Subject: 2.1 kW servo motor for our web shop

Hello,

We sell drives and motors online to small machine builders, and we need a brushless servo motor with an absolute encoder under our own name. We expect 8,000 a year and want to pay under 450 euros each. The plant that will build it machines, grinds, winds and assembles in house. It buys from foundries, forges, sinterers, moulders, stampers, extruders, sheet-metal shops and the usual catalogues.

It must give 8.25 N m continuously at standstill, 20.3 N m peak, and 2.1 kW at 3000 rpm. Our 460 V drive supplies 6 A continuously and 17 A peak. Rotor inertia must stay below 0.0006 kg m² and cogging below 0.1 N m. Belts pull with up to 540 N at the middle of the shaft end, for 20,000 hours.

It replaces motors on IEC flange FF130: spigot 110 j6, and four M8 bolts on a 130 mm circle, put in from the motor's side. The shaft end is 24 j6 × 50 mm with an 8 mm key and an M8 centre thread. Our cables end in M23 plugs, one for power and one for feedback (1024 sine/cosine periods, 7 to 12 V). Customers decide on site whether the cables leave forwards, sideways or backwards.

Keep within 220 mm behind the mounting face, plugs not counted, and 110 mm above the shaft axis with plugs on. The limit on mass is 8.5 kg. The motor works in dry, dusty halls at up to 40 °C, bolted to a metal plate about 300 mm square, with no forced air. IP50 is enough.

Most returns are connectors broken in the post and motors that turn the wrong way. Parcels fall from 0.8 m. Phases U, V, W must turn the shaft clockwise seen from its end, as IEC 60034-8 says. We also want to replace an encoder or connector without disturbing the rotor.

Regards,
Product manager, motion

The designer's answer:

Standstill sets the winding. At 3000 rpm, 2.1 kW is only 2100/314 = 6.7 N m, so the 8.25 N m at rest asks for the most continuous current, with no air moving. The 20.3 N m peak sizes the key and the torque path, the belt's 540 N sizes the bearings, and top speed sets how many turns the drive's voltage allows.

**Torque from a slim rotor**

I choose a stator bore of 56 mm and a stack of 76 mm. Torque grows with bore squared times length, so a 66 mm bore would need only 55 mm of stack. But at equal torque the iron's inertia grows with the square of the diameter, and that rotor comes to about 0.0007 kg m², over the limit. The slim one has 0.00018 in the magnets, 0.00021 in the hubs and 0.00013 in shaft, sleeve and the rest: 0.00052.

The bore encloses 0.000187 m³, so 8.25 N m needs a mean shear of 8.25/(2 × 0.000187) = 22 kPa. With 240 turns a phase at 4.7 A, the current along the bore is 6 × 240 × 4.7/(π × 0.056) = 38 kA/m. With a fundamental wave of about 1 T from the magnets and a winding factor of 0.87 that gives 0.87 × 38 × 1/√2 = 23 kPa. It is enough, with little over. The magnets are 3.6 mm thick against 0.85 mm of gap and sleeve, for about 0.9 T beneath them.

Eight poles face twelve teeth, each with its own coil. An overlapping winding would run smoother, but its coil heads cross and stand out further, and it is dearer to wind. Here 60 turns of 0.8 mm wire go straight round each 8 mm tooth, and the heads end 10.5 mm from the stack. At 3000 rpm the field alternates at 200 Hz, so the sheets are 0.35 mm electrical steel, stamped in a progressive die.

Twelve teeth and eight poles cog 24 times a turn, every 15 degrees. Skewing the stack would twist the slots in the winder's way. I split the magnets into three rows, 5 degrees apart, so that the main cogging waves cancel. It costs 4% of torque. Each row sits on its own sintered hub; two hubs have their ribs turned against the keyway and the middle one has not. Straight arc magnets then serve everywhere. They are bonded between the ribs, under a 0.3 mm stainless sleeve.

At 8.3 N m and 4.7 A, power balance gives 8.3 × 314/(3 × 4.7) = 185 V a phase, or 320 V between lines. Cold magnets raise that to about 350 V, still below 460 V.

**Heat out, torque in**

Each phase has 49 m of wire, 2.5 Ω when hot, so standstill makes 3 × 4.7² × 2.5 = 165 W. All of it must leave through frame and flange. The frame is therefore aluminium 6063, extruded, with the stack shrunk into it. Cast iron would add 1.7 kg and bring the motor to 9.0 kg. An extrusion also needs a much cheaper tool than a long casting, which helps the price.

The profile is 112.8 mm across with four hollow corners. An M8 bolt's axis passes 11 mm from the frame's walls, and its head needs 6.5 mm. The lobes between the corners carry the M4 threads for both end shields, which a plain tube of this width has no wall for.

Aluminium outgrows steel. With the frame at 112 °C and the stack at 122 °C, about 0.09 mm of the fit is lost. I hold the stack to 100.12 to 100.22 mm and the seat to 100 ± 0.017, which leaves 0.01 mm at the loosest. That gives about 0.5 MPa of grip and 90 N m of friction, but 8 K more, up to the thermostats' 150 °C, would take another 0.009 mm. The stack's lower limit must rise before release. A tab on every sheet only sets the angle.

The front flange is gravity die cast in A356, because its solid bolt ears are too thick for a sound pressure die casting. Eight M4 screws hold it, with heads 3.2 mm below the mounting face. At 2.5 kN each they hold 8 × 2500 × 0.15 × 0.060 = 180 N m by friction. The rear housing and cover have thin walls and are pressure die cast in A380.

**Belt pull and shaft growth**

The pull acts 41.5 mm in front of the front bearing's centre, and the bearings are 119.5 mm apart. The front one carries 540 × (1 + 41.5/119.5) = 730 N and the rear one 190 N. The shaft end passes through the front bearing, so its bore is 25 mm. A 6205 would carry the load, but I take the 6305 for its larger grease filling, since it runs hot. Its rating of about 22.5 kN gives over 100,000 hours of fatigue life. A circlip and a shoulder make it the locating bearing. The rear 6204 slides, pushed forward by a wave spring with 140 N.

The shaft is C45, turned and ground. At peak torque and full pull, the keyed end, taken as 20 mm round, sees about 24 MPa, or 72 MPa with a threefold notch effect, where C45 endures about 250 MPa. The key bears on the customer's hub with 1690 N over 32 × 2.7 mm, or 20 MPa.

The bought encoder sits on the shaft's rear stub. Bolted rigidly to the housing, its bearings would fight the motor's. A 0.3 mm spring plate keeps its case from turning and yields to run-out and growth.

**Two cables, any way round**

A straight connector leaves 54 mm above the housing for receptacle, plug and cable bend, which is too little. I buy angled M23 receptacles that swing by hand through half a turn, outward, from forwards to backwards. Their leads run up the swivel axes with a loop of slack, so swinging only twists them. For the post they point forwards, over the frame.

Inside, a ring-shaped board links the coils. Its keyed socket has the pins in the order that makes U, V, W turn the shaft clockwise. Power, thermostat and encoder plugs are keyed and latched. One 150 °C thermostat on each phase, all in series, tells the drive to stop. The earth lead has its own screw in the rear housing.

**Building and opening it**

The stack is bonded, fitted with formers and liners, wound, wired to its board and varnished. It drops into the frame, heated to 170 °C, from the rear. The rotor goes in from the front with its flange. Then come rear housing, receptacles, plugs, earth lug, encoder, gasket and cover. For service the cover comes off and encoder and plugs are reached from behind; both bearings stay put. A new encoder must have its commutation angle written in.

**What holds and what doesn't**

- Flange and shaft end: met, the shaft end at 24 -0.004/+0.009 mm, the spigot by sorting. The lathe holds -0.010 to +0.013, and j6 stops at -0.009, so a spigot can come out 0.001 mm too small. Every spigot is therefore gauged at 20 °C and any under 109.991 mm rejected. That costs a few flanges and leaves 109.991 to 110.013 mm, which is j6.
- 8.25 N m within 6 A: to be tested; I expect it at 4.7 A. 20.3 N m within 17 A: to be tested; I expect 23 N m at 15 A.
- 2.1 kW at 3000 rpm on 460 V: to be tested.
- 40 °C on a 300 mm plate: missed in the worst shaft position, otherwise to be tested. I estimate 142 °C in the winding, only 8 K below the thermostats. This is the tightest margin, and it assumes evenly loaded phases. With one phase held at the crest, √2 × 4.7 = 6.6 A, its heat doubles, its 20 K over the stack become 40 K, and on the way to about 162 °C its thermostat opens at 150 °C. The coil heads must be potted to the frame, and the gain worked out. The frame, at 112 °C, burns at a touch, and so does the rear housing bolted to it. The motor's instructions therefore call for an open guard round the whole motor, from the mounting plate to behind the cover, which the machine builder fits: perforated sheet with round holes of 8 mm at most, 20 mm clear of the sides, the underside and the cover. Its top lies 105 mm above the axis, over plugs that point forwards, and plugs or cables leave through close-fitting openings. The heat test must be passed with one on, since it may cost some of those 8 K.
- Inertia: met, 0.00052 of 0.0006 kg m². Cogging: to be tested.
- 540 N for 20,000 hours: met for fatigue. Grease life at 100 to 125 °C is to be tested; the bearings have 150 °C grease and HNBR seals.
- Size: met, at most 197 of 220 mm behind the face with the receptacles swung back, and 97 of 110 mm above the axis; an M23 plug of 28 mm ends at 96 mm.
- Mass: met, 7.3 of 8.5 kg.
- IP50: to be tested. There is no shaft seal beyond the bearing's own, so hosing down is ruled out.
- M23 cables, feedback signals and cable direction: met, though sideways each cable leaves on its own side. Rotation sense: met by the wiring. The buyer must still confirm that the cables have the same pin layout.
- Service without disturbing the rotor: met.
- 0.8 m drop: to be tested in the carton. The receptacles still stand highest, so the packing must carry flange and housing.
- 450 euros: not costed; quotes for 8,000 a year are still needed. The extruded frame, tooth-wound coils, straight magnets and sintered hubs serve it.

design.py (build123d, millimetres) builds the pieces and their assembly, and ends with product, the parts list, where each made piece names the folder of its shop programs. Its other words: bodies: what moves as one, the first standing still; joins: how the copies of a body hold; joints: a tree, each at 0 in the pose drawn; holds_by: the pair that keeps a setting, or hand, or load; flexible: thin and springy; cables: drawn only; order: each copy with the way it comes from, and how far; show: about six seconds of the product at work; stands: false if it is held, hung or bolted down; mounted: what a wall, door or bench holds; in_place: wound, tied or threaded where it sits; carries: the load of its use; yearly: how many are made in a year; spec: the ratings, loads, sizes and flows of such a product; drives: what moves each axis; tools: tool points with their payload; tolerances: datums, sizes and fits that matter, by piece. Part 1 of 2:

FILE: design.py
"""Brushless servo motor: flange FF130, 8 poles, 8.25 N m, 3000 rpm, 460 V, with an absolute encoder."""
from math import cos, degrees, lcm, radians, sin, tan

from build123d import *


# The motor's pieces have z along the shaft, toward the rear, and y up. Stations (_Z) count from the mounting face.
BOND = 0.05  # glue line
LEAD_IN = 0.5
DRILL_POINT = 0.3  # length of a drill's point over its diameter
PITCH = {2.5: 0.45, 3: 0.5, 3.5: 0.6, 4: 0.7, 8: 1.25}
CLEARANCE = {2.5: 2.9, 3: 3.4, 4: 4.5}
RUNNING_GAP = 0.2  # on the diameter, inside bought units
ON_BASE, UNDER_TOP = (Align.CENTER, Align.CENTER, Align.MIN), (Align.CENTER, Align.CENTER, Align.MAX)

# Front flange, IEC 60072 FF130
FLANGE_W, FLANGE_T, FLANGE_CORNER, FLANGE_DRAFT = 113.7, 12.2, 7.5, 1.5
MOUNT_PCD, MOUNT_HOLE = 130, 10
PILOT_D, PILOT_BORE, PILOT_H = 110, 95, 2.7
PILOT_LIMITS = (-0.01, 0.013)  # j6, with 0.001 more below, since the lathe holds no closer
RELIEF_R, RELIEF_ANGLE, RELIEF_DEPTH, RELIEF_CORNER = 52, 15, 2, 1.5
NOTCH_R, NOTCH_DEPTH = 4.6, 8
BOSS_D, BOSS_END, BOSS_LIP_D = 71, 27.5, 54
LEDGE_D, STEP_D, STEP_Z = 76, 80, 3.5
RIB_W, RIB_Z = 20, 1.5
EJECTOR_D, EJECTOR_R, EJECTOR_ANGLE, EJECTOR_DEPTH = 6, 43, 6, 0.2
POCKET_Z, POCKET_FLOOR_D = 15, 90
RIB_CORE_R, RIB_CORE, RIB_CORE_Z = 42, (9, 14), 5  # the ribs are hollow from behind
CORE_DRAFT, CORE_FILLET = 3, 0.8
TIE_R, TIE_D, TIE_HOLE, TIE_THREAD = 60.2, 4, 4.5, 14
TIE_L, WASHER_D, WASHER_T = 16, 8, 0.8
FRONT_TIES = [quarter + a for quarter in range(0, 360, 90) for a in (30, 60)]
REAR_TIES = [30, 150, 240, 300]
AXIS_H = FLANGE_W / 2

# Spigots of both end shields and their O-rings
REGISTER, SPIGOT_PLAY, FRONT_SPIGOT_L, REAR_SPIGOT_L = 103, 0.06, 7, 5.5  # the rear one stays 3 clear of the board's pads
CORD, GLAND_DEPTH, GLAND_W, GLAND_FROM_TIP = 1.5, 1.2, 2, 2

# Frame
FRAME_END_Z = 138
FRAME_L = FRAME_END_Z - FLANGE_T
FRAME_HALF, LOBE_HALF, HOLLOW_R, TOP_EDGE_R, SIDE_EDGE_R = 56.4, 35, 10, 3, 1.5
FLUTE_FROM, FLUTE_AT, FLUTE_TO, FLUTE_DEPTH = 12.5, 19.5, 25, 2
EXTRUDED_BORE, SHOULDER_BORE = 97, 98.4

# Rear housing; its own z counts from the frame's end
HOUSING_L, HOUSING_DRAFT, EAR_T, EAR_DRAFT = 34, 2, 3, 1
TUB_R, TUB_HALF, TUB_SHOULDER, TUB_FOOT, TUB_CORNER = 53.3, 56.2, 25, 24.4, (1.5, 7.5)
PLATFORM_H, PLATFORM_HALF, PLATFORM_STOCK = 55.7, 36.2, (0.6, 0.2)
RUN_OUT = (55.1, 54.7)  # floor of the flutes at both ends of the housing
ROOM_D, FLOOR_T, BAY_R, BAY_W = 98.6, 3.5, 52, 39
CORNER_CORE, CORNER_CORE_D, CORNER_CORE_DEPTH = (49.3, -27.4), 7.5, 21
SEAT_BOSS_D, SEAT_FROM, SEAT_FLOOR, SEAT_END, SEAT_HOLE = 55, -10, 7, 10, 24
LEAD_ANGLE, LEAD_R, SENSOR_ANGLE, SENSOR_R, WINDOW_GAP = 60, 38.5, 90, 40, 0.4
POWER_LEAD_D, SIGNAL_LEAD_D, LOOP_R, SIGNAL_BOW = 1.8, 0.9, 6.5, 5
POST_R, POST_D, POST_TOP, POST_THREAD = 36, 8, 14, 7.5
TETHER_POSTS, EARTH_ANGLE, EARTH_R = [0, 180], 25, 40
POST_Z = FRAME_END_Z + POST_TOP
EARTH_LUG_L, EARTH_LUG_T, EARTH_BARREL_D, EARTH_LUG_TURN, EARTH_SCREW_L, EARTH_BOW = 9, 0.8, 3.2, 175, 8, 5
PORT_D, PORT_DEPTH, PORT_THREAD, PORT_BAY_W = 17, 12, 4.6, 14  # each plug passes its port

# Rear cover
GASKET_T, GASKET_GAP, STOP_W, STOP_L, STOP_PLAY = 1.5, 1, 3.2, 7, 0.3
COVER_Z = FRAME_END_Z + HOUSING_L + GASKET_GAP
COVER_T, COVER_INSET, COVER_TOP = 2, 1.4, 54.2
MOAT_D, MOAT_DEPTH, DOME_D, DOME_FLAT_D, DOME_H, DOME_BREAK = 94.4, 2.5, 85.6, 64, 6.5, 18
COVER_SCREW_R, COVER_SCREW_D, COVER_SCREW_L, COVER_HOLE, COVER_THREAD = 54, 3.5, 10, 3.9, 9
COVER_SCREWS = [55, 125, 210, 330]

# Shaft with its end to IEC 60072, undercut to DIN 509, keys to DIN 6885 and centre hole to DIN 332
END_D, END_L, UNDERCUT_D, UNDERCUT_W, CENTRE_THREAD, CENTRE_MOUTH = 24, 50, 23.4, 2.5, 19, 9.4
KEY_W, KEY_H, KEYWAY_DEPTH, KEY_L, KEY_ANGLE = 8, 7, 4, 32, 78
KEYWAY_W = KEY_W - 0.04  # 8 P9, held to its lower third, so that it grips every key of 8 h9
PRESS, SEAT_PLAY = 0.012, 0.02  # bearing seats m5 and H7
END_LIMITS, JOURNAL_LIMITS, FRONT_SEAT_LIMITS, REAR_SEAT_LIMITS = (-0.004, 0.009), (0.008, 0.017), (0, 0.03), (0, 0.025)  # j6, m5, H7 and H7
COLLAR_D, CORE_D, CORE_PRESS, NECK_D, STUB_D, STUB_Z, STUB_THREAD = 34, 30, 0.03, 26, 12, 163, 13
ROTOR_KEY_L, ROTOR_KEYWAY_L, ROTOR_KEY_Z, STUB_MOUTH = 80, 80.2, 84, 5.5  # the key runs on past the seat and clocks each hub before it grips

# Bearings (bore, outside, width, inner ring's shoulder, outer ring's shoulder, ball) and the circlip to DIN 472
FRONT_BEARING, FRONT_BEARING_Z = (25, 62, 17, 34, 49, 11.5), 8
REAR_BEARING, REAR_BEARING_Z = (20, 47, 14, 28.6, 38.4, 7.9), 129
SEAL_T, SEAL_RECESS = 1, 0.4
CLIP_T, CLIP_GROOVE_D, CLIP_GROOVE_W, CLIP_ANGLE, CLIP_EYE, CLIP_EYE_ANGLE, CLIP_EYE_R = 2, 65, 2.15, 12, 6, 23, 28.5
SPRING_D, SPRING_BORE, SPRING_T, SPRING_H, SPRING_WAVES = 46.4, 40, 0.5, 2.2, 4

# Stator
STACK_Z, STACK_L, SHEET_T, SHEETS = 39, 76, 0.35, 212
SHEET_PITCH = (STACK_L - SHEET_T) / (SHEETS - 1)  # a sheet with its insulation and glue
STACK_END = STACK_Z + STACK_L
# Shrunk in with the frame at 170 C. With the frame at 112 C and the stack at 122 C, 0.07 of the fit is left, good for over 400 N m.
STATOR_D, STATOR_SHRINK, STATOR_BORE = 100, 0.16, 56
STACK_LIMITS, STACK_SEAT_LIMITS = (0.12, 0.22), (-0.017, 0.017)  # the frame's seat is JS7
TAB_R, TAB_W, TAB_PLAY, TAB_ANGLE = 50.9, 6, 0.2, 270
TEETH, TOOTH_W, SLOT_MOUTH, SLOT_LIP, SLOT_FROM, SLOT_TO, SLOT_CORNER = 12, 8, 2.5, 29.2, 30.5, 44.5, 1
SLOT_STEP = 360 / TEETH
LINER_T, LINER_MOUTH, LINER_OVER, LINER_PLAY = 0.5, 2.9, 3, 0.2  # overhang and wall give 3.5 of creepage from wire to stack
LINER_L = STACK_L + 2 * LINER_OVER
FORMER_T, FORMER_H, FORMER_D, FORMER_BORE, FORMER_WALL, FORMER_FLARE, LIP_H = 1.5, 12.5, 98, 56.8, 1.6, 0.15, 9
FRONT_FORMER_ANGLE = 180  # like the rear former, it has its gate in line with the stack's tab, so that the vestige runs in the frame's keyway
CROWN_R, CROWN_Z = 1.5, LINER_OVER + LINER_PLAY
SADDLE_W, SADDLE_H, SADDLE_TO = TOOTH_W + 2 * LINER_T, CROWN_Z + CROWN_R, 43.5
LUG_W, LUG_H, LUG_R, LUG_PLAY, LUG_ANGLES = 7, 2.5, 47.7, 0.25, [60, 180, 330]
COIL_FROM, COIL_TO, NEEDLE_LANE, WIRE_D = 31, 42.5, 2.2, 0.8
BOARD_Z = STACK_END + FORMER_H
BOARD_T, BOARD_BORE, PAD_IN_R, PAD_OUT_R, PAD_HOLE = 1.6, 59, 31.5, 46.5, 1.4
COIL_ANGLES = [LEAD_ANGLE - SLOT_STEP * (k + 0.5) for k in range(TEETH)]
PHASES = "UWV"  # of the coils in turn, and of the socket's pins outward: fed U, V, W, the shaft turns clockwise seen from its drive end (IEC 60034-8)
THERMOSTAT, THERMOSTAT_Z, THERMOSTAT_ANGLES = (2.4, 12, 4.5), STACK_END + SADDLE_H, COIL_ANGLES[-3:]  # on the star point's coils of U, W and V

# Keyed plugs (length, width) and their sockets; their own z is the way out, and the latch lies toward +y
PHASE_PLUG, SENSOR_PLUG, ENCODER_PLUG, PHASE_PITCH, SENSOR_PITCH, ENCODER_PITCH = (14, 5), (6, 4), (11, 5), 5, 2.5, 2
PLUG_L, PLUG_PLAY, PLUG_KEY, SOCKET_DEPTH, SOCKET_FLOOR, SOCKET_WALL, SOCKET_PIN_D = 14, 0.1, 1, 10.5, 3, 0.8, 1.2
LATCH_W, LATCH_T, LATCH_GAP, LATCH_ROOT, LATCH_L, LATCH_TAB, BARB_H, BARB_L, BARB_Z = 3, 1, 1.8, 1.2, 15, 2.5, 0.6, 1.6, 9.4
SENSOR_FOOT = (5.5, 3)
SOCKET_Z = BOARD_Z + BOARD_T + SOCKET_FLOOR
PHASE_PAD_R = [LEAD_R + k * PHASE_PITCH for k in (-1, 0, 1)]

# Rotor
POLES, ROWS, HUB_D, HUB_L, HUB_KEYWAY_R, HUB_RIB_W, HUB_RIB_H, HUB_RIB_CORNER = 8, 3, 47, 25.3, 18.3, 2.6, 1, 0.2
HUB_PIP_D, HUB_PIP_H, HUB_PIP_R, HUB_LEAD_IN, HUB_LAND = 3.5, 1, 20.3, 0.7, 0.15
MAGNET_ANGLE, MAGNET_L, SLEEVE_D, SLEEVE_WALL = 38, 25, 55, 0.3
SKEW = 360 / lcm(TEETH, POLES) / ROWS  # from row to row, so that their cogging cancels
MAGNET_PLACES = [(STACK_Z + (row + 0.5) * HUB_L - MAGNET_L / 2, KEY_ANGLE + (row - 1) * SKEW + k * 360 / POLES) for row in range(ROWS) for k in range(POLES)]

# Encoder
TETHER_T, TETHER_HALF, TETHER_BORE, TETHER_EYE, TETHER_WEB = 0.3, 28, 22, 7, 4
BEAM_W, BEAM_END = 1.5, 22
ENCODER_Z = POST_Z + TETHER_T
ENCODER_D, ENCODER_L, ENCODER_HUB_D, ENCODER_WEB, ENCODER_SCREW_R, ENCODER_THREAD = 50, 25, 18, 5, 20, 6
ENCODER_SCREWS, ENCODER_FOOT_D, ENCODER_FOOT_H = [90, 270], 6, 1
ENCODER_SOCKET_Y, ENCODER_SOCKET_Z = 11.5, 160

# Angled M23 receptacles; their own z is the swivel axis, and y points to the mouth
PORT_X, PORT_Z = 20.5, 157
BASE_W, BASE_T, BASE_H, BASE_SEAL_D, COLLAR_RING_D, COLLAR_RING_H = 28, 4.2, 13, 19, 27.4, 2
BASE_SCREW_D, BASE_SCREW_HOLE, BASE_SCREW_PITCH = 3, 3.2, 22.6
COLUMN_D, SWIVEL_D, COLUMN_BORE = 26, 21, 17
BARREL_H, BARREL_D, BARREL_FRONT_D, BARREL_END = 26.7, 27.2, 26.2, 23
CREST_W, CREST_H = (11, 9.5), (15, 13.2)  # at the back and at the front
HOOD_R, LID_SEAM_H, LID_SEAM_R, LID_FROM, LID_SINK, LID_CREASE_X = 14.3, 38.2, 16.4, 7.7, 0.5, 8
LID_SEAM_Y, LID_SCREW_Y, GRIP_FLUTES, GRIP_NOTCHES = 2, 9.7, (34, 47, 60), (10, 15)
NOSE_D, NOSE_SEAT_D, NOSE_BORE, NOSE_FROM, NOSE_END, NOSE_TURNS = 23, 22, 20.4, 20.5, 40, 12
INSERT_L = NOSE_END - NOSE_FROM
INSERT_FACE, SIGNAL_FACE, SIGNAL_INSERT_D, SIGNALS = 9, 6, 16, 10
CODING_W, CODING_H = 1.6, 1.9
POWER_PIN_D, SIGNAL_PIN_D, PIN_TIP, PIN_TAIL = 2, 1, 1.5, 22
POWER_PINS = [(6, -0.7), (-3, 4.5), (3, 4.5), (-6, -0.7)]  # earth, U, V, W
SPARE_CAVITIES = [(0, -0.5), (0, -4), (0, -7.4), (3.3, -6.2), (-3.3, -6.2)]


def polar(r, angle, z=0):
    return Vector(r * cos(radians(angle)), r * sin(radians(angle)), z)


def lean(depth, draft):
    return depth * tan(radians(draft))


def half_section(*points):
    """A face of (radius, z) points, to be revolved about z."""
    with BuildSketch(Plane.XZ) as section:
        with BuildLine():
            Polyline(*points, close=True)
        make_face()
    return section.sketch


def rounded(corners):
    """An outline through (x, y, corner radius) points."""
    with BuildSketch() as outline:
        with BuildLine():
            Polyline(*[c[:2] for c in corners], close=True)
        make_face()
        for x, y, r in corners:
            if r:
                fillet(outline.vertices().sort_by_distance((x, y, 0))[0], r)
    return outline.sketch


def both_sides(right):
    return right + [(-x, y, r) for x, y, r in reversed(right)]


def sector(inner, outer, angle):
    """Part of a ring, centred on +x."""
    with BuildSketch() as outline:
        with BuildLine():
            for r in (inner, outer):
                CenterArc((0, 0), r, -angle / 2, angle)
            for a in (-angle / 2, angle / 2):
                Line(polar(inner, a), polar(outer, a))
        make_face()
    return outline.sketch


def keyed_circle(d, reach, width, angle=0, corner=0.4):
    """A circle with a key that reaches out to a radius."""
    with BuildSketch() as outline:
        Circle(d / 2)
        RectangleRounded(reach, width, corner, rotation=angle, align=(Align.MIN, Align.CENTER))
    return outline.sketch


def tap_drill(d):
    return round(d - PITCH[d] + 0.001, 2 if d < 3 else 1)


def drilled_depth(d, thread):
    return thread + (3 if d > 3 else 2) * PITCH[d]


def tapped_hole(d, thread):
    """A blind tapped hole from z = 0 toward -z."""
    r, depth = tap_drill(d) / 2, drilled_depth(d, thread)
    with BuildPart() as hole:
        revolve(half_section((0, 0), (d / 2, 0), (d / 2, -thread), (r, -thread), (r, -depth), (0, -depth - 2 * r * DRILL_POINT)), Axis.Z)
    return hole.part


def gland_from(length):
    """From a spigot's root to its O-ring gland."""
    return length - GLAND_FROM_TIP - GLAND_W


def spigot(z, way, length):
    """The outside of a spigot with its O-ring gland, from its root at z to its tip."""
    r, gland, start = (REGISTER - SPIGOT_PLAY) / 2, REGISTER / 2 - GLAND_DEPTH, gland_from(length)
    steps = [(r, 0), (r, start), (gland, start), (gland, start + GLAND_W), (r, start + GLAND_W), (r, length - LEAD_IN), (r - LEAD_IN, length)]
    return [(radius, z + way * along) for radius, along in steps]


def frame_outline(flutes=True, top_half=LOBE_HALF, top_edge=TOP_EDGE_R):
    flute = [(FRAME_HALF, FLUTE_FROM, 0), (FRAME_HALF - FLUTE_DEPTH, FLUTE_AT, 1), (FRAME_HALF, FLUTE_TO, 0)] if flutes else []
    side = flute + [(FRAME_HALF, LOBE_HALF, SIDE_EDGE_R)]
    upper = side + [(top_half, LOBE_HALF, HOLLOW_R), (top_half, FRAME_HALF, top_edge)]
    lower = side + [(LOBE_HALF, LOBE_HALF, HOLLOW_R), (LOBE_HALF, FRAME_HALF, TOP_EDGE_R)]  # flat underside
    return rounded(both_sides([(x, -y, r) for x, y, r in reversed(lower)] + upper))


def tub_outline(inset, top, corner=TUB_CORNER[1]):
    """The rear housing's round body with its four lobes."""
    half, tower, foot = TUB_HALF - inset, PLATFORM_HALF - 0.2 - inset, TUB_FOOT - inset
    lobes = [rounded(both_sides([(half, inset + 0.2 - LOBE_HALF, corner), (half, TUB_SHOULDER - 2 * inset, 2.5)])),
             rounded(both_sides([(tower, 0, 0), (tower, top, 2.2 - inset)])),
             rounded(both_sides([(foot, -half, 4.5 - inset), (foot, 0, 0)]))]
    with BuildSketch() as outline:
        Circle(TUB_R - inset)
        add(lobes)
        fillet([v for v in outline.vertices() if abs(Vector(v).length - TUB_R + inset) < 0.001], 1.5 + inset)
    return outline.sketch


def screw_notch():
    """The notch round the flange screw at 30 degrees: it opens at 45 degrees toward the middle of the side."""
    screw, out = polar(TIE_R, 30), AXIS_H + 3
    slope = screw + polar(NOTCH_R, 225)
    with BuildSketch() as outline:
        with BuildLine():
            CenterArc(screw, NOTCH_R, 90, 135)
            Polyline(slope, (out, slope.Y - out + slope.X), (out, screw.Y + NOTCH_R), screw + polar(NOTCH_R, 90))
        make_face()
    return outline.sketch


def pilot_relief():
    """The relief in the pilot that lies along +x."""
    with BuildSketch() as outline:
        add(sector(RELIEF_R, PILOT_D / 2 + 1, RELIEF_ANGLE))
        fillet(outline.vertices().group_by(Axis.X)[0], RELIEF_CORNER)
    return outline.sketch


def make_front_flange():
    seat, back = (FRONT_BEARING[1] + SEAT_PLAY) / 2, FLANGE_T + FRONT_SPIGOT_L
    shoulder, groove = FRONT_BEARING_Z + FRONT_BEARING[2], FRONT_BEARING_Z - CLIP_GROOVE_W
    rim = PILOT_BORE / 2 - lean(PILOT_H + RIB_Z, CORE_DRAFT)
    with BuildPart() as pockets:
        boss = BOSS_D / 2 + lean(PILOT_H, CORE_DRAFT)
        revolve(half_section((boss, 0), (boss + lean(STEP_Z, CORE_DRAFT), STEP_Z), (STEP_D / 2, STEP_Z),
                             (STEP_D / 2 + lean(POCKET_Z - STEP_Z, CORE_DRAFT), POCKET_Z), (POCKET_FLOOR_D / 2, POCKET_Z), (rim, RIB_Z), (rim, 0)), Axis.Z)
        fillet(pockets.edges().filter_by(GeomType.CIRCLE).group_by(Axis.Z)[-1], 1.2)
        for a in (45, 135):
            with BuildSketch(Plane.XY.offset(POCKET_Z + 1)):
                Rectangle(MOUNT_PCD, RIB_W + 2 * lean(POCKET_Z, CORE_DRAFT), rotation=a)
            extrude(amount=-POCKET_Z - 2, taper=CORE_DRAFT, mode=Mode.SUBTRACT)
    with BuildPart() as notches:
        extrude(Plane.XY.offset(NOTCH_DEPTH) * screw_notch(), NOTCH_DEPTH, dir=(0, 0, -1), taper=-2)
        mirror(about=Plane((0, 0, 0), z_dir=(1, -1, 0)))
    with BuildPart() as flange:
        # Plate and pilot; behind them spigot and bearing boss
        with BuildSketch(Plane.XY.offset(FLANGE_T)):
            RectangleRounded(FLANGE_W, FLANGE_W, FLANGE_CORNER)
        extrude(amount=-FLANGE_T, taper=FLANGE_DRAFT)
        revolve(half_section((0, -PILOT_H), (PILOT_D / 2 - LEAD_IN, -PILOT_H), (PILOT_D / 2, LEAD_IN - PILOT_H), (PILOT_D / 2, 0),
                             *spigot(FLANGE_T, 1, FRONT_SPIGOT_L), (BOSS_D / 2, back),
                             (BOSS_D / 2 - lean(BOSS_END - back, CORE_DRAFT), BOSS_END), (0, BOSS_END)), Axis.Z)
        fillet(flange.edges().filter_by_position(Axis.Z, back - 0.01, back + 0.01).sort_by(SortBy.LENGTH)[0], 2 * CORE_FILLET)
        fillet(flange.edges().sort_by(Axis.Z)[-1], 2 * CORE_FILLET)  # keeps the boss 3 clear of the coils
        # Cored face: four pockets between four ribs
        revolve(half_section((BOSS_D / 2, -PILOT_H), (boss, 0), (LEDGE_D / 2, 0), (LEDGE_D / 2 + 1, RIB_Z), (rim, RIB_Z), (PILOT_BORE / 2, -PILOT_H)),
                Axis.Z, mode=Mode.SUBTRACT)
        add(pockets.part, mode=Mode.SUBTRACT)
        with Locations([polar(EJECTOR_R, rib + side * EJECTOR_ANGLE, RIB_Z) for rib in range(45, 360, 90) for side in (-1, 1)]):
            Cylinder(EJECTOR_D / 2, 2 * EJECTOR_DEPTH, mode=Mode.SUBTRACT)
        with BuildSketch(Plane.XY.offset(back)):
            with PolarLocations(RIB_CORE_R, 4, 45):
                RectangleRounded(*RIB_CORE, 2.5)
        extrude(amount=RIB_CORE_Z - back, taper=CORE_DRAFT, mode=Mode.SUBTRACT)
        # Screw notches, and the reliefs in the pilot beside them
        with PolarLocations(0, 4):
            add(notches.part, mode=Mode.SUBTRACT)
        for a in FRONT_TIES:
            extrude(Location((0, 0, -PILOT_H), a) * pilot_relief(), RELIEF_DEPTH, dir=(0, 0, 1), mode=Mode.SUBTRACT)
        # Seat 62 H7 for the 6305 bearing, with the groove for a DIN 472 circlip
        revolve(half_section((0, -PILOT_H), (seat + LEAD_IN, -PILOT_H), (seat, LEAD_IN - PILOT_H), (seat, groove), (CLIP_GROOVE_D / 2, groove),
                             (CLIP_GROOVE_D / 2, FRONT_BEARING_Z), (seat, FRONT_BEARING_Z), (seat, shoulder), (BOSS_LIP_D / 2, shoulder),
                             (BOSS_LIP_D / 2, BOSS_END), (0, BOSS_END)), Axis.Z, mode=Mode.SUBTRACT)
        with PolarLocations(MOUNT_PCD / 2, 4, 45):
            Hole(MOUNT_HOLE / 2)
        with Locations([polar(TIE_R, a) for a in FRONT_TIES]):
            Hole(TIE_HOLE / 2)
    return flange.part


def frame_bore():
    """Front register, shoulder, stator seat and rear register"""
    register, shoulder = REGISTER / 2, STACK_Z - FLANGE_T
    seat_end = shoulder + STACK_L + 1
    return [(register + LEAD_IN, 0), (register, 1.2), (register, FRONT_SPIGOT_L + 1), (SHOULDER_BORE / 2, FRONT_SPIGOT_L + 9), (SHOULDER_BORE / 2, shoulder),
            (STATOR_D / 2, shoulder), (STATOR_D / 2, seat_end), (register, seat_end + 3), (register, FRAME_L - 1.2), (register + LEAD_IN, FRAME_L)]


def make_frame():
    thread = tapped_hole(TIE_D, TIE_THREAD)
    with BuildPart() as frame:
        extrude(frame_outline(), FRAME_L, dir=(0, 0, 1))
        revolve(half_section((0, 0), *frame_bore(), (0, FRAME_L)), Axis.Z, mode=Mode.SUBTRACT)
        # The stator's keyway is broached from the finished bore. The registers lie outside it, so it passes neither O-ring
        with BuildSketch():
            Rectangle(TAB_R + TAB_PLAY, TAB_W + TAB_PLAY, rotation=TAB_ANGLE, align=(Align.MIN, Align.CENTER))
        extrude(amount=FRAME_L, mode=Mode.SUBTRACT)
        with Locations([Location(polar(TIE_R, a), (180, 0, 0)) for a in FRONT_TIES] + [Location(polar(TIE_R, a, FRAME_L)) for a in REAR_TIES]):
            add(thread, mode=Mode.SUBTRACT)
    return frame.part


def room_outline():
    """The encoder's room, with a bay in each lobe and under each receptacle"""
    with BuildSketch() as outline:
        Circle(ROOM_D / 2)
        with PolarLocations(0, 3, 180, 270):
            RectangleRounded(BAY_R, BAY_W, 3, align=(Align.MIN, Align.CENTER))
        with Locations((PORT_X, 0), (-PORT_X, 0)):
            RectangleRounded(PORT_BAY_W, BAY_R, 2.5, align=(Align.CENTER, Align.MIN))
        fillet([v for v in outline.vertices() if abs(Vector(v).length - ROOM_D / 2) < 0.001], 1)
    return outline.sketch


def port_screws():
    """(x, z) of the receptacles' eight screws."""
    half = BASE_SCREW_PITCH / 2
    return [(side * PORT_X + dx, PORT_Z + dz) for side in (1, -1) for dx in (half, -half) for dz in (-half, half)]


def housing_posts():
    """Tip and thread of the posts for the encoder's tether and the earth lug"""
    return [(polar(POST_R, a, POST_TOP), 3) for a in TETHER_POSTS] + [(polar(EARTH_R, EARTH_ANGLE, POST_TOP), 4)]


def phase_place(z):
    """Of the phases' plug and socket; the latch looks away from the thermostats' plug."""
    return Location(polar(LEAD_R, LEAD_ANGLE, z), LEAD_ANGLE + 180)


def sensor_place(z):
    return Location(polar(SENSOR_R, SENSOR_ANGLE, z), SENSOR_ANGLE)


def socket_outline(size, gap=0):
    length, width, rim = *size, PLUG_PLAY + SOCKET_WALL + gap
    with BuildSketch() as outline:
        with Locations((0, -width / 2 - PLUG_KEY - rim)):
            RectangleRounded(length + 2 * rim, PLUG_KEY + width + LATCH_GAP + LATCH_T + 2 * rim, SOCKET_WALL + gap, align=(Align.CENTER, Align.MIN))
    return outline.sketch


def housing_shell():
    """The rear housing's cast shape, without seats and holes."""
    inset, top = lean(HOUSING_L - EAR_T, HOUSING_DRAFT), PLATFORM_H + PLATFORM_STOCK[1]
    boss, ring = SEAT_BOSS_D / 2, REGISTER / 2 - FLOOR_T
    with BuildPart() as flutes:
        for z, floor in zip((0, HOUSING_L), RUN_OUT):
            with BuildSketch(Plane.XY.offset(z)):
                Polygon((floor, FLUTE_AT), (floor + FLUTE_DEPTH, FLUTE_FROM), (floor + FLUTE_DEPTH, FLUTE_TO), align=None)
        loft(ruled=True)
        mirror(about=Plane.XZ)
        mirror(about=Plane.YZ)
    with BuildPart() as shell:
        # Ear plate and drafted tub
        extrude(frame_outline(False, PLATFORM_HALF, 1), EAR_T, taper=EAR_DRAFT)
        loft([Plane.XY.offset(EAR_T) * tub_outline(0, PLATFORM_H + PLATFORM_STOCK[0], TUB_CORNER[0]), Plane.XY.offset(HOUSING_L) * tub_outline(inset, top)], ruled=True)
        add(flutes.part, mode=Mode.SUBTRACT)
        extrude(Plane.XY.offset(HOUSING_L) * room_outline(), HOUSING_L - FLOOR_T, dir=(0, 0, -1), taper=HOUSING_DRAFT, mode=Mode.SUBTRACT)
        fillet(shell.edges().filter_by_position(Axis.Z, FLOOR_T - 0.01, FLOOR_T + 0.01), 1.2)
        # Spigot, bearing boss, windows for the stator's sockets, cored corners and posts
        revolve(half_section(*spigot(0, -1, REAR_SPIGOT_L), (ring, -REAR_SPIGOT_L), (ring - lean(REAR_SPIGOT_L, CORE_DRAFT), 0)), Axis.Z)
        revolve(half_section((0, SEAT_FROM), (boss, SEAT_FROM), (boss + lean(SEAT_END, CORE_DRAFT), 0), (boss, SEAT_END), (0, SEAT_END)), Axis.Z)
        roots = shell.edges().filter_by(GeomType.CIRCLE).filter_by_position(Axis.Z, -0.01, FLOOR_T + 0.01)
        fillet([e for e in roots if e.is_closed and boss < e.radius < ring], CORE_FILLET)
        for place, size in ((phase_place(0), PHASE_PLUG), (sensor_place(0), SENSOR_PLUG)):
            extrude(place * socket_outline(size, WINDOW_GAP), FLOOR_T + 1, dir=(0, 0, 1), taper=-2 * CORE_DRAFT, mode=Mode.SUBTRACT)
        with Locations([(side * CORNER_CORE[0], CORNER_CORE[1]) for side in (1, -1)]):
            Cone(CORNER_CORE_D / 2, CORNER_CORE_D / 2 - lean(CORNER_CORE_DEPTH, HOUSING_DRAFT), CORNER_CORE_DEPTH, align=ON_BASE, mode=Mode.SUBTRACT)
        with Locations([tip for tip, _ in housing_posts()]):
            Cone(POST_D / 2 + lean(POST_TOP - FLOOR_T, CORE_DRAFT), POST_D / 2, POST_TOP - FLOOR_T, align=UNDER_TOP)
    return shell.part


def make_rear_housing():
    seat, shell = (REAR_BEARING[1] + SEAT_PLAY) / 2, housing_shell()
    cover_thread, port_thread = tapped_hole(COVER_SCREW_D, COVER_THREAD), tapped_hole(BASE_SCREW_D, PORT_THREAD)
    post_threads = [Location(tip) * tapped_hole(d, POST_THREAD) for tip, d in housing_posts()]
    with BuildPart() as housing:
        add(shell)
        # Seat 47 H7 of the floating 6204 bearing
        revolve(half_section((0, SEAT_FROM), (seat + LEAD_IN, SEAT_FROM), (seat, SEAT_FROM + LEAD_IN), (seat, SEAT_FLOOR), (SEAT_HOLE / 2, SEAT_FLOOR),
                             (SEAT_HOLE / 2, SEAT_END), (0, SEAT_END)), Axis.Z, mode=Mode.SUBTRACT)
        add(post_threads, mode=Mode.SUBTRACT)
        with Locations([polar(TIE_R, a) for a in REAR_TIES]):
            Hole(TIE_HOLE / 2)
        with Locations([polar(COVER_SCREW_R, a, HOUSING_L) for a in COVER_SCREWS]):
            add(cover_thread, mode=Mode.SUBTRACT)
        # Platform and ports for two M23 receptacles with a 28 flange and four M3 screws; the holes are blind
        split(bisect_by=Plane.XZ.offset(-PLATFORM_H))
        with Locations([Location((side * PORT_X, PLATFORM_H, PORT_Z - FRAME_END_Z), (-90, 0, 0)) for side in (1, -1)]):
            Cylinder(PORT_D / 2, PORT_DEPTH, align=UNDER_TOP, mode=Mode.SUBTRACT)
        with Locations([Location((x, PLATFORM_H, z - FRAME_END_Z), (-90, 0, 0)) for x, z in port_screws()]):
            add(port_thread, mode=Mode.SUBTRACT)
    return housing.part


def cover_stops():
    """A place at each cover screw, with x toward the nearer side."""
    screws = [polar(COVER_SCREW_R, a) for a in COVER_SCREWS]
    return [Location(screw, 0 if screw.X > 0 else 180) for screw in screws]


def make_rear_cover():
    floor, top, pilot = COVER_T - MOAT_DEPTH, COVER_T + DOME_H, ROOM_D / 2 - 0.2
    with BuildPart() as cover:
        extrude(tub_outline(COVER_INSET, COVER_TOP), COVER_T, dir=(0, 0, 1))
        fillet(cover.edges().group_by(Axis.Z)[-1], 0.6)
        Hole(MOAT_D / 2 + 1)
        # Dome and sunk ring; the ring's back is the pilot in the housing
        with BuildSketch(Plane.XZ) as section:
            with BuildLine():
                Line((0, top), (DOME_FLAT_D / 2, top))
                TangentArc((DOME_FLAT_D / 2, top), (DOME_D / 2, floor), tangent=polar(1, -DOME_BREAK))
                inner_foot = (DOME_D / 2 - 1.6, floor - COVER_T)
                Polyline((DOME_D / 2, floor), (MOAT_D / 2 - 0.6, floor), (MOAT_D / 2, COVER_T), (pilot, COVER_T), (pilot, 0),
                         (pilot - 0.6, floor - COVER_T), inner_foot)
                TangentArc((DOME_FLAT_D / 2, top - COVER_T), inner_foot, tangent=polar(1, -DOME_BREAK))
                Polyline((DOME_FLAT_D / 2, top - COVER_T), (0, top - COVER_T), (0, top))
            make_face()
            fillet([v for v in section.vertices() if abs(v.X - DOME_FLAT_D / 2) < 0.1], 4)
            fillet([v for v in section.vertices() if DOME_D / 2 - 0.1 < v.X < MOAT_D / 2 + 0.1], 0.6)
        revolve(axis=Axis.Z)
        # Bare stops take the screws' force, earth the cover and set the sponge gasket's squeeze at a third
        with BuildSketch():
            with Locations(cover_stops()):
                RectangleRounded(STOP_W, STOP_L, 0.5, align=(Align.MIN, Align.CENTER))
        extrude(amount=-GASKET_GAP)
        with Locations([polar(COVER_SCREW_R, a) for a in COVER_SCREWS]):
            Hole(COVER_HOLE / 2)
    return cover.part


def make_cover_gasket():
    with BuildPart() as gasket:
        extrude(tub_outline(COVER_INSET, COVER_TOP), GASKET_T, dir=(0, 0, 1))
        Hole(ROOM_D / 2)
        with BuildSketch():
            with Locations([stop * Pos(-STOP_PLAY, 0) for stop in cover_stops()]):
                RectangleRounded(STOP_W + 1.4, STOP_L + 2 * STOP_PLAY, 0.5, align=(Align.MIN, Align.CENTER))
        extrude(amount=GASKET_T, mode=Mode.SUBTRACT)
        with Locations([polar(COVER_SCREW_R, a) for a in COVER_SCREWS]):
            Hole(COVER_HOLE / 2)
    return gasket.part


def shaft_profile():
    """(radius, z) from the drive end to the encoder's stub; each seat has its lead-in."""
    seat, shoulder = (FRONT_BEARING[0] + PRESS) / 2, FRONT_BEARING_Z + FRONT_BEARING[2]
    end, undercut = END_D / 2, UNDERCUT_D / 2
    points = [(0, -END_L), (end - LEAD_IN, -END_L), (end, LEAD_IN - END_L), (end, -UNDERCUT_W), (undercut, lean(end - undercut, 75) - UNDERCUT_W),
              (undercut, 0), (seat - 0.2, 0), (seat, lean(0.2, 75)),
              (seat, shoulder), (COLLAR_D / 2 - LEAD_IN, shoulder), (COLLAR_D / 2, shoulder + LEAD_IN)]
    rear = [(COLLAR_D, STACK_Z), (CORE_D + CORE_PRESS, STACK_END + 1), (NECK_D, REAR_BEARING_Z),
            (REAR_BEARING[0] + PRESS, REAR_BEARING_Z + REAR_BEARING[2] + LEAD_IN), (STUB_D - 0.02, STUB_Z)]
    for (d, z), (next_d, _) in zip(rear, rear[1:] + [(0, 0)]):
        points += [(d / 2, z - LEAD_IN), (d / 2 - LEAD_IN, z), (next_d / 2, z)]
    return points


def make_shaft():
    centre_hole, stub_hole = tapped_hole(8, CENTRE_THREAD), tapped_hole(4, STUB_THREAD)
    with BuildPart() as shaft:
        revolve(half_section(*shaft_profile()), Axis.Z)
        with BuildSketch(Plane.YZ.offset(END_D / 2 - KEYWAY_DEPTH)):
            with Locations((0, -END_L)):
                SlotCenterToCenter(2 * KEY_L, KEYWAY_W, rotation=90)
        extrude(amount=KEY_H, mode=Mode.SUBTRACT)
        with BuildSketch(Plane.YZ.offset(CORE_D / 2 - KEYWAY_DEPTH)):
            with Locations((0, ROTOR_KEY_Z)):
                SlotOverall(ROTOR_KEYWAY_L, KEYWAY_W, rotation=90)
        extrude(amount=KEY_H, mode=Mode.SUBTRACT)
        with Locations(Location((0, 0, -END_L), (180, 0, 0))):
            add(centre_hole, mode=Mode.SUBTRACT)
            Cone(0, CENTRE_MOUTH / 2, lean(CENTRE_MOUTH / 2, 60), align=UNDER_TOP, mode=Mode.SUBTRACT)
        with Locations((0, 0, STUB_Z)):
            add(stub_hole, mode=Mode.SUBTRACT)
            Cone(0, STUB_MOUTH / 2, lean(STUB_MOUTH / 2, 60), align=UNDER_TOP, mode=Mode.SUBTRACT)
    return shaft.part


def make_output_key():
    with BuildPart() as key:
        Box(KEY_H, KEY_W, KEY_L, align=(Align.MIN, Align.CENTER, Align.MIN))
        chamfer(key.faces().sort_by(Axis.X)[-1].edges(), 0.3)
    return key.part


def make_rotor_key():
    with BuildPart() as key:
        with BuildSketch(Plane.YZ):
            SlotOverall(ROTOR_KEY_L, KEY_W, rotation=90)
        extrude(amount=KEY_H)
        chamfer(key.faces().sort_by(Axis.X)[-1].edges(), 0.3)
    return key.part


def hub_outline(skew):
    with BuildSketch() as outline:
        Circle(HUB_D / 2)
        with PolarLocations(HUB_D / 2, POLES, 180 / POLES + skew):
            Rectangle(2 * HUB_RIB_H, HUB_RIB_W)
        fillet(outline.vertices(), HUB_RIB_CORNER)
    return outline.sketch


def hub_bore(d, flare=0):
    return keyed_circle(d + 2 * flare, HUB_KEYWAY_R + flare, KEY_W + 0.08 + 2 * flare, corner=0.3 + flare)


def hub_lead_ins():
    """On bore and keyway, at both ends. Each ends in a land, which spares the punch a feather edge."""
    faces = (Plane.XY, Plane((0, 0, HUB_L), x_dir=(1, 0, 0), z_dir=(0, 0, -1)))
    return [loft([face.offset(depth) * hub_bore(CORE_D, HUB_LAND + HUB_LEAD_IN - depth) for depth in (0, HUB_LEAD_IN)], ruled=True) for face in faces]


def hub_pip():
    """It belongs at the rotor's end: put on the wrong way round, a skewed hub holds its neighbour off."""
    with BuildPart() as pip:
        with Locations((-HUB_PIP_R, 0, HUB_L)):
            Cone(HUB_PIP_D / 2, HUB_PIP_D / 2 - lean(HUB_PIP_H, 10), HUB_PIP_H, align=ON_BASE)
    return pip.part


def hub(skew):
    """Ribs space the magnets and take their torque; the poles stand off the keyway by the skew."""
    lead_ins, pip = hub_lead_ins(), hub_pip()
    with BuildPart() as body:
        extrude(hub_outline(skew), HUB_L)
        extrude(hub_bore(CORE_D), HUB_L, mode=Mode.SUBTRACT)
        add(lead_ins, mode=Mode.SUBTRACT)
        if skew:
            add(pip)
    return body.part


def make_rotor_hub():
    return hub(0)


def make_skewed_hub():  # the front one is turned over
    return hub(SKEW)


def make_magnet():
    with BuildPart() as magnet:
        extrude(sector(HUB_D / 2 + BOND, SLEEVE_D / 2 - SLEEVE_WALL - BOND, MAGNET_ANGLE), MAGNET_L, dir=(0, 0, 1))
    return magnet.part


def make_rotor_sleeve():
    with BuildPart() as sleeve:
        Cylinder(SLEEVE_D / 2, STACK_L, align=ON_BASE)
        Hole(SLEEVE_D / 2 - SLEEVE_WALL)
    return sleeve.part


def slot_half_width(r):
    """Between two parallel-sided teeth, at r along the slot's middle."""
    return lean(r, SLOT_STEP / 2) - TOOTH_W / 2 / cos(radians(SLOT_STEP / 2))


def slot_corners():
    """The winding slot that lies along +y."""
    return both_sides([(SLOT_MOUTH / 2, STATOR_BORE / 2 - 1, 0), (SLOT_MOUTH / 2, SLOT_LIP, 0.3),
                       (slot_half_width(SLOT_FROM), SLOT_FROM, 0.5), (slot_half_width(SLOT_TO), SLOT_TO, SLOT_CORNER)])


def lamination_rim():
    """The tab clocks the stack, so that its sockets meet the windows of the rear housing; the shrink fit takes the torque."""
    return keyed_circle(STATOR_D + STATOR_SHRINK, TAB_R, TAB_W, TAB_ANGLE)


def make_stator_lamination():
    rim, slot = lamination_rim(), rounded(slot_corners())
    with BuildPart() as lamination:
        with BuildSketch():
            add(rim)
            Circle(STATOR_BORE / 2, mode=Mode.SUBTRACT)
            with PolarLocations(0, TEETH):
                add(slot, mode=Mode.SUBTRACT)
        extrude(amount=SHEET_T)
    return lamination.part


def former_slot():
    """The room for a liner's end. It is flared toward the stack, as a lead-in and for draft."""
    slot = rounded(slot_corners())
    with BuildPart() as room:
        with BuildSketch():
            offset(slot, FORMER_FLARE, kind=Kind.INTERSECTION)
        extrude(amount=CROWN_Z, dir=(0, 0, 1), taper=degrees(FORMER_FLARE / CROWN_Z))
    return room.part


def make_coil_former():
    outer, slope, slot = FORMER_D / 2, lean(FORMER_H, 1), former_slot()
    crown = rounded(both_sides([(SADDLE_W / 2, 0, 0), (SADDLE_W / 2, SADDLE_H, CROWN_R)]))
    with BuildPart() as saddle:
        # The wire runs over a round crown, which covers the liners' ends and keeps them in their slots; a lip keeps it out of the bore
        extrude(Plane.YZ.offset(COIL_FROM - 0.2) * crown, SADDLE_TO - COIL_FROM + 1, dir=(1, 0, 0))
        split(bisect_by=Plane((SADDLE_TO, 0, 0), z_dir=(-1, 0, -lean(1, 2))))
        with BuildSketch():
            with Locations((COIL_FROM, 0)):
                Rectangle(FORMER_WALL, TOOTH_W - 4 * FORMER_FLARE, align=(Align.MAX, Align.CENTER))
        extrude(amount=LIP_H, taper=1)
    with BuildPart() as former:
        revolve(half_section((FORMER_BORE / 2, 0), (outer, 0), (outer, FORMER_T), (outer - slope, FORMER_H), (outer - FORMER_WALL + slope, FORMER_H),
                             (outer - FORMER_WALL, FORMER_T), (FORMER_BORE / 2, FORMER_T)), Axis.Z)
        with PolarLocations(0, TEETH, SLOT_STEP / 2):
            add(saddle.part)
        with PolarLocations(0, TEETH):
            add(slot, mode=Mode.SUBTRACT)
        with BuildSketch():  # the saddles are cored from behind
            with PolarLocations((COIL_FROM + COIL_TO) / 2, TEETH, SLOT_STEP / 2):
                RectangleRounded(COIL_TO - COIL_FROM - 1, TOOTH_W - 2 * FORMER_WALL, 0.8)
        extrude(amount=SADDLE_H - FORMER_T, taper=2, mode=Mode.SUBTRACT)
        # Uneven lugs let the board on one way only
        for a in LUG_ANGLES:
            with BuildSketch(Plane.XY.offset(FORMER_H)):
                Rectangle(FORMER_D, LUG_W, rotation=a, align=(Align.MIN, Align.CENTER))
                Circle(outer - slope, mode=Mode.INTERSECT)
                Circle(LUG_R, mode=Mode.SUBTRACT)
            extrude(amount=LUG_H, taper=1)
    return former.part


def make_slot_liner():  # its lips cover the backs of the tooth tips
    room = rounded(both_sides([(SLOT_MOUTH / 2, SLOT_LIP, 0), *[(slot_half_width(r), r, SLOT_CORNER) for r in (SLOT_FROM, SLOT_TO)]]))
    with BuildPart() as liner:
        with BuildSketch():
            add(room)
            offset(amount=-LINER_T, mode=Mode.SUBTRACT)
            with Locations((0, SLOT_LIP)):
                Rectangle(LINER_MOUTH, 4 * LINER_T, mode=Mode.SUBTRACT)
        extrude(amount=LINER_L)
    return liner.part


def coil_build(r):
    """Thickness of the winding at r along its tooth; a lane stays free for the winder's needle."""
    return lean(r, SLOT_STEP / 2) - NEEDLE_LANE / 2 - TOOTH_W / 2 - LINER_T


def make_coil():
    length = STACK_L + 2 * SADDLE_H
    with BuildPart() as coil:
        for r in (COIL_FROM, COIL_TO):
            with BuildSketch(Plane.YZ.offset(r)):
                RectangleRounded(SADDLE_W + 2 * coil_build(r), length + 2 * coil_build(r), CROWN_R + coil_build(r))
        loft(ruled=True)
        with BuildSketch(Plane.YZ):
            RectangleRounded(SADDLE_W, length, CROWN_R)
        extrude(amount=SLOT_TO, mode=Mode.SUBTRACT)
    return coil.part


def board_outline():
    with BuildSketch() as outline:
        Circle(FORMER_D / 2)
        Circle(BOARD_BORE / 2, mode=Mode.SUBTRACT)
        with Locations([Location(polar(LUG_R - LUG_PLAY, a), a) for a in LUG_ANGLES]):
            RectangleRounded(3, LUG_W + 3 * LUG_PLAY, 0.5, align=(Align.MIN, Align.CENTER), mode=Mode.SUBTRACT)
        with Locations(sensor_place(0)):
            SlotOverall(*[size + 2 * BOND for size in SENSOR_FOOT], mode=Mode.SUBTRACT)
    return outline.sketch


def make_connection_board():
    with BuildPart() as board:
        extrude(board_outline(), BOARD_T)
        with Locations([polar(r, a) for r in (PAD_IN_R, PAD_OUT_R) for a in COIL_ANGLES] + [polar(r, LEAD_ANGLE) for r in PHASE_PAD_R]):
            Hole(PAD_HOLE / 2)
    return board.part


def make_thermostat():  # it stands on the saddle's end and is bonded flat to the coil's head, across all its layers
    with BuildPart() as thermostat:
        Box(*THERMOSTAT, align=(Align.MIN, Align.CENTER, Align.MIN))
        fillet(thermostat.edges().filter_by(Axis.Y), 0.4)
    return thermostat.part


def plug_outline(size, play=0):
    """Body, key and the latch's lane."""
    length, width = size
    with BuildSketch() as outline:
        Rectangle(length + 2 * play, width + 2 * play)
        Rectangle(LATCH_W + 2 * play, width / 2 + LATCH_GAP + LATCH_T + play, align=(Align.CENTER, Align.MIN))
        with Locations((length / 2 - 2 * PLUG_KEY, 0)):
            Rectangle(1.5 * PLUG_KEY + 2 * play, width / 2 + PLUG_KEY + play, align=(Align.CENTER, Align.MAX))
    return outline.sketch


def plug(size):
    """The latch is an arm that springs from the nose; 1 to 4 N on its tab, above the socket, draw the barb out of its window."""
    face = size[1] / 2 + LATCH_GAP + LATCH_T
    with BuildPart() as body:
        extrude(plug_outline(size), PLUG_L)
        chamfer(body.edges().group_by(Axis.Z)[0], 0.4)
        with Locations((0, size[1] / 2, LATCH_ROOT)):
            Box(LATCH_W, LATCH_GAP, PLUG_L, align=(Align.CENTER, Align.MIN, Align.MIN), mode=Mode.SUBTRACT)
        with BuildSketch(Plane.YZ):
            Polygon((face, BARB_Z - BARB_L), (face + BARB_H, BARB_Z - 0.2), (face + BARB_H, BARB_Z), (face, BARB_Z), align=None)
            with Locations((face - LATCH_T, LATCH_L)):
                Rectangle(2 * LATCH_T, LATCH_TAB, align=(Align.MIN, Align.MAX))
        extrude(amount=LATCH_W / 2, both=True)
    return body.part


def socket_room(size):
    """The plug's room, and the window that its barb catches in."""
    with BuildPart() as room:
        extrude(plug_outline(size, PLUG_PLAY), LATCH_L)
        with Locations((0, 0, BARB_Z + PLUG_PLAY)):
            Box(LATCH_W + 2 * PLUG_PLAY, size[1] / 2 + LATCH_GAP + 3 * LATCH_T, BARB_L + 3 * PLUG_PLAY, align=(Align.CENTER, Align.MIN, Align.MAX))
    return room.part


def socket(size):
    room = socket_room(size)
    with BuildPart() as body:
        extrude(Plane.XY.offset(-SOCKET_FLOOR) * socket_outline(size), SOCKET_FLOOR + SOCKET_DEPTH)
        chamfer(body.edges().group_by(Axis.Z)[-1], 0.3)
        add(room, mode=Mode.SUBTRACT)
    return body.part


def make_phase_socket():  # soldered to the board, it stands through the housing's floor
    shell = socket(PHASE_PLUG)
    with BuildPart() as header:
        add(shell)
        with Locations([(r - LEAD_R, 0, -SOCKET_FLOOR) for r in PHASE_PAD_R]):
            Cylinder(SOCKET_PIN_D / 2, BOARD_T + 1, align=UNDER_TOP)
    return header.part


def make_sensor_socket():  # the thermostats' leads are crimped into it through its foot, so that they touch no track
    shell = socket(SENSOR_PLUG)
    with BuildPart() as header:
        add(shell)
        with BuildSketch(Plane.XY.offset(-SOCKET_FLOOR)):
            SlotOverall(*SENSOR_FOOT)
        extrude(amount=-BOARD_T)
    return header.part


def inner_ring(bore, outside, width, shoulder, outer_shoulder, ball):
    with BuildPart() as ring:
        Cylinder(shoulder / 2, width, align=ON_BASE)
        Hole(bore / 2)
        fillet(ring.edges().filter_by(GeomType.CIRCLE).group_by(SortBy.RADIUS)[0], 1)
        with Locations((0, 0, width / 2)):
            Torus((shoulder + outer_shoulder) / 4, ball / 2 + 0.03, mode=Mode.SUBTRACT)
    return ring.part


def outer_ring(bore, outside, width, inner_shoulder, shoulder, ball):
    with BuildPart() as ring:
        Cylinder(outside / 2, width, align=ON_BASE)
        Hole(shoulder / 2)
        fillet(ring.edges().filter_by(GeomType.CIRCLE).group_by(SortBy.RADIUS)[-1], 1)
        with Locations((0, 0, width / 2)):
            Torus((inner_shoulder + shoulder) / 4, ball / 2)
    return ring.part


def bearing_seal(bearing):
    with BuildPart() as seal:
        Cylinder(bearing[4] / 2, SEAL_T, align=ON_BASE)
        Hole((bearing[3] + RUNNING_GAP) / 2)
    return seal.part


def make_circlip():
    gap = sector(20, CLIP_GROOVE_D, 2 * CLIP_EYE_ANGLE - 13)
    with BuildPart() as clip:
        with BuildSketch():
            Circle(CLIP_GROOVE_D / 2)
            with Locations((1.7, 0)):
                Circle(CLIP_EYE_R, mode=Mode.SUBTRACT)
            with PolarLocations(CLIP_EYE_R, 2, -CLIP_EYE_ANGLE, 4 * CLIP_EYE_ANGLE):
                RectangleRounded(CLIP_EYE, CLIP_EYE + 1, 1.5)
                Circle(1.25, mode=Mode.SUBTRACT)
            add(gap, mode=Mode.SUBTRACT)
        extrude(amount=CLIP_T)
    return clip.part


def make_wave_spring():
    steps, swing = 8, (SPRING_H - SPRING_T) / 2
    with BuildPart() as wave:
        for k in range(steps + 1):
            a = k * 360 / SPRING_WAVES / steps
            middle = polar((SPRING_D + SPRING_BORE) / 4, a, SPRING_H / 2 + swing * sin(radians(a * SPRING_WAVES)))
            with BuildSketch(Plane(middle, x_dir=polar(1, a), z_dir=polar(1, a + 90))):
                Rectangle((SPRING_D - SPRING_BORE) / 2, SPRING_T)
        loft()
    with BuildPart() as spring:
        with PolarLocations(0, SPRING_WAVES):
            add(wave.part)
    return spring.part


def o_ring(bore):
    with BuildPart() as ring:
        Torus((bore + CORD) / 2, CORD / 2)
    return ring.part

def make_encoder_tether():
    """Two upright beams from the posts let the encoder follow the shaft sideways, and four level ones up and down. Torque only stretches them.
    55 and 110 N/mm: the 0.06 that run-out and the hot bearing seat allow puts 7 N on the encoder's bearings. In torsion 1900 N m a radian."""
    half, top, foot = BEAM_W / 2, ENCODER_SCREW_R + BEAM_W / 2, TETHER_HALF
    posts, feet = [polar(POST_R, a) for a in TETHER_POSTS], [polar(ENCODER_SCREW_R, a) for a in ENCODER_SCREWS]
    plate = rounded(both_sides([(BEAM_END, -top, 1), (BEAM_END, -foot, 2), (POST_R + half, -foot, 3), (POST_R + half, 0, 0), (POST_R - half, 0, 0),
                                (POST_R - half, -BEAM_END, 1), (POST_R - 3, -BEAM_END, 1), (TETHER_HALF, -TETHER_WEB, 3), (TETHER_HALF, top, 2)]))
    slot_w = ENCODER_SCREW_R - half - TETHER_BORE / 2 - TETHER_WEB
    with BuildPart() as tether:
        with BuildSketch() as blank:
            add(plate)
            with Locations([(0, side * (ENCODER_SCREW_R - half - slot_w / 2)) for side in (1, -1)]):
                RectangleRounded(2 * BEAM_END, slot_w, 1, mode=Mode.SUBTRACT)
            with Locations(posts + feet):
                Circle(TETHER_EYE / 2)
            fillet([v for v in blank.vertices() for eye in posts + feet if abs((Vector(v) - eye).length - TETHER_EYE / 2) < 0.001
                    and abs(min(abs(v.X - eye.X), abs(v.Y - eye.Y)) - half) < 0.001], 1)
        extrude(amount=TETHER_T, dir=(0, 0, 1))
        Hole(TETHER_BORE / 2)
        with Locations(posts):
            Hole(CLEARANCE[3] / 2)
        with Locations(feet):
            Hole(CLEARANCE[2.5] / 2)
    return tether.part


def encoder_socket_place(z):
    """It opens upward under the feedback port, with the latch outward."""
    return Plane((-PORT_X, ENCODER_SOCKET_Y, z), x_dir=(0, 0, -1), z_dir=(0, 1, 0)).location


def make_encoder_case():  # it stands on two feet, so that the tether flexes both ways
    place = encoder_socket_place(ENCODER_SOCKET_Z - ENCODER_Z)
    shell, room = place * socket(ENCODER_PLUG), place * socket_room(ENCODER_PLUG)
    with BuildPart() as case:
        with Locations((0, 0, ENCODER_L)):
            Cylinder(ENCODER_D / 2, ENCODER_L - ENCODER_FOOT_H, align=UNDER_TOP)
        chamfer(case.edges().sort_by(Axis.Z)[-1], 1.5)
        Hole((ENCODER_HUB_D + RUNNING_GAP) / 2)
        add(shell)
        add(room, mode=Mode.SUBTRACT)
        with Locations([polar(ENCODER_SCREW_R, a) for a in ENCODER_SCREWS]):
            Cylinder(ENCODER_FOOT_D / 2, ENCODER_FOOT_H, align=ON_BASE)
            Cylinder(2.5 / 2, ENCODER_THREAD, align=ON_BASE, mode=Mode.SUBTRACT)
    return case.part


def make_encoder_rotor():  # blind hollow shaft
    seat = STUB_Z - ENCODER_Z
    with BuildPart() as rotor:
        revolve(half_section((STUB_D / 2 + LEAD_IN, -1), (STUB_D / 2, LEAD_IN - 1), (STUB_D / 2, seat), (CLEARANCE[4] / 2, seat),
                             (CLEARANCE[4] / 2, seat + ENCODER_WEB), (4.5, seat + ENCODER_WEB), (4.5, ENCODER_L - 1),
                             (ENCODER_HUB_D / 2, ENCODER_L - 1), (ENCODER_HUB_D / 2, -1)), Axis.Z)
    return rotor.part


def make_earth_lug():
    with BuildPart() as lug:
        with BuildSketch():
            Circle(POST_D / 2)
            Rectangle(2.4, EARTH_LUG_L, align=(Align.CENTER, Align.MIN))
        extrude(amount=EARTH_LUG_T)
        Hole(CLEARANCE[4] / 2)
        with BuildSketch(Plane.XZ.offset(-EARTH_LUG_L)):
            with Locations((0, EARTH_BARREL_D / 2 + 0.1)):
                Circle(EARTH_BARREL_D / 2)
        extrude(amount=4)
    return lug.part


def make_receptacle_base():
    with BuildPart() as base:
        with BuildSketch():
            RectangleRounded(BASE_W, BASE_W, 2.5)
        extrude(amount=BASE_H)
        # The corners slope up to a round collar
        ring, neck = COLLAR_RING_D / 2, BASE_H - COLLAR_RING_H
        revolve(half_section((0, 0), (BASE_W * 0.7, 0), (BASE_W * 0.7, BASE_T), (BASE_W / 2 + 2.6, BASE_T), (BASE_W / 2 + 0.6, neck - 1), (ring - 0.3, neck),
                             (ring, neck + 0.3), (ring, BASE_H - LEAD_IN), (ring - LEAD_IN, BASE_H), (0, BASE_H)), Axis.Z, mode=Mode.INTERSECT)
        with Locations((0, 0, BASE_H)):
            with GridLocations(BASE_SCREW_PITCH, BASE_SCREW_PITCH, 2, 2):
                CounterBoreHole(BASE_SCREW_HOLE / 2, 3, BASE_H - BASE_T)
            CounterBoreHole(COLUMN_BORE / 2, (SWIVEL_D + 0.1) / 2, BASE_H - BASE_T)
        with BuildSketch():  # O-ring groove
            Circle(BASE_SEAL_D / 2 + GLAND_W)
            Circle(BASE_SEAL_D / 2, mode=Mode.SUBTRACT)
        extrude(amount=GLAND_DEPTH, mode=Mode.SUBTRACT)
    return base.part


def across_barrel(y):
    """The plane across the receptacle's barrel at y; it looks to the rear."""
    return Plane((0, y, BARREL_H), x_dir=(1, 0, 0), z_dir=(0, -1, 0))
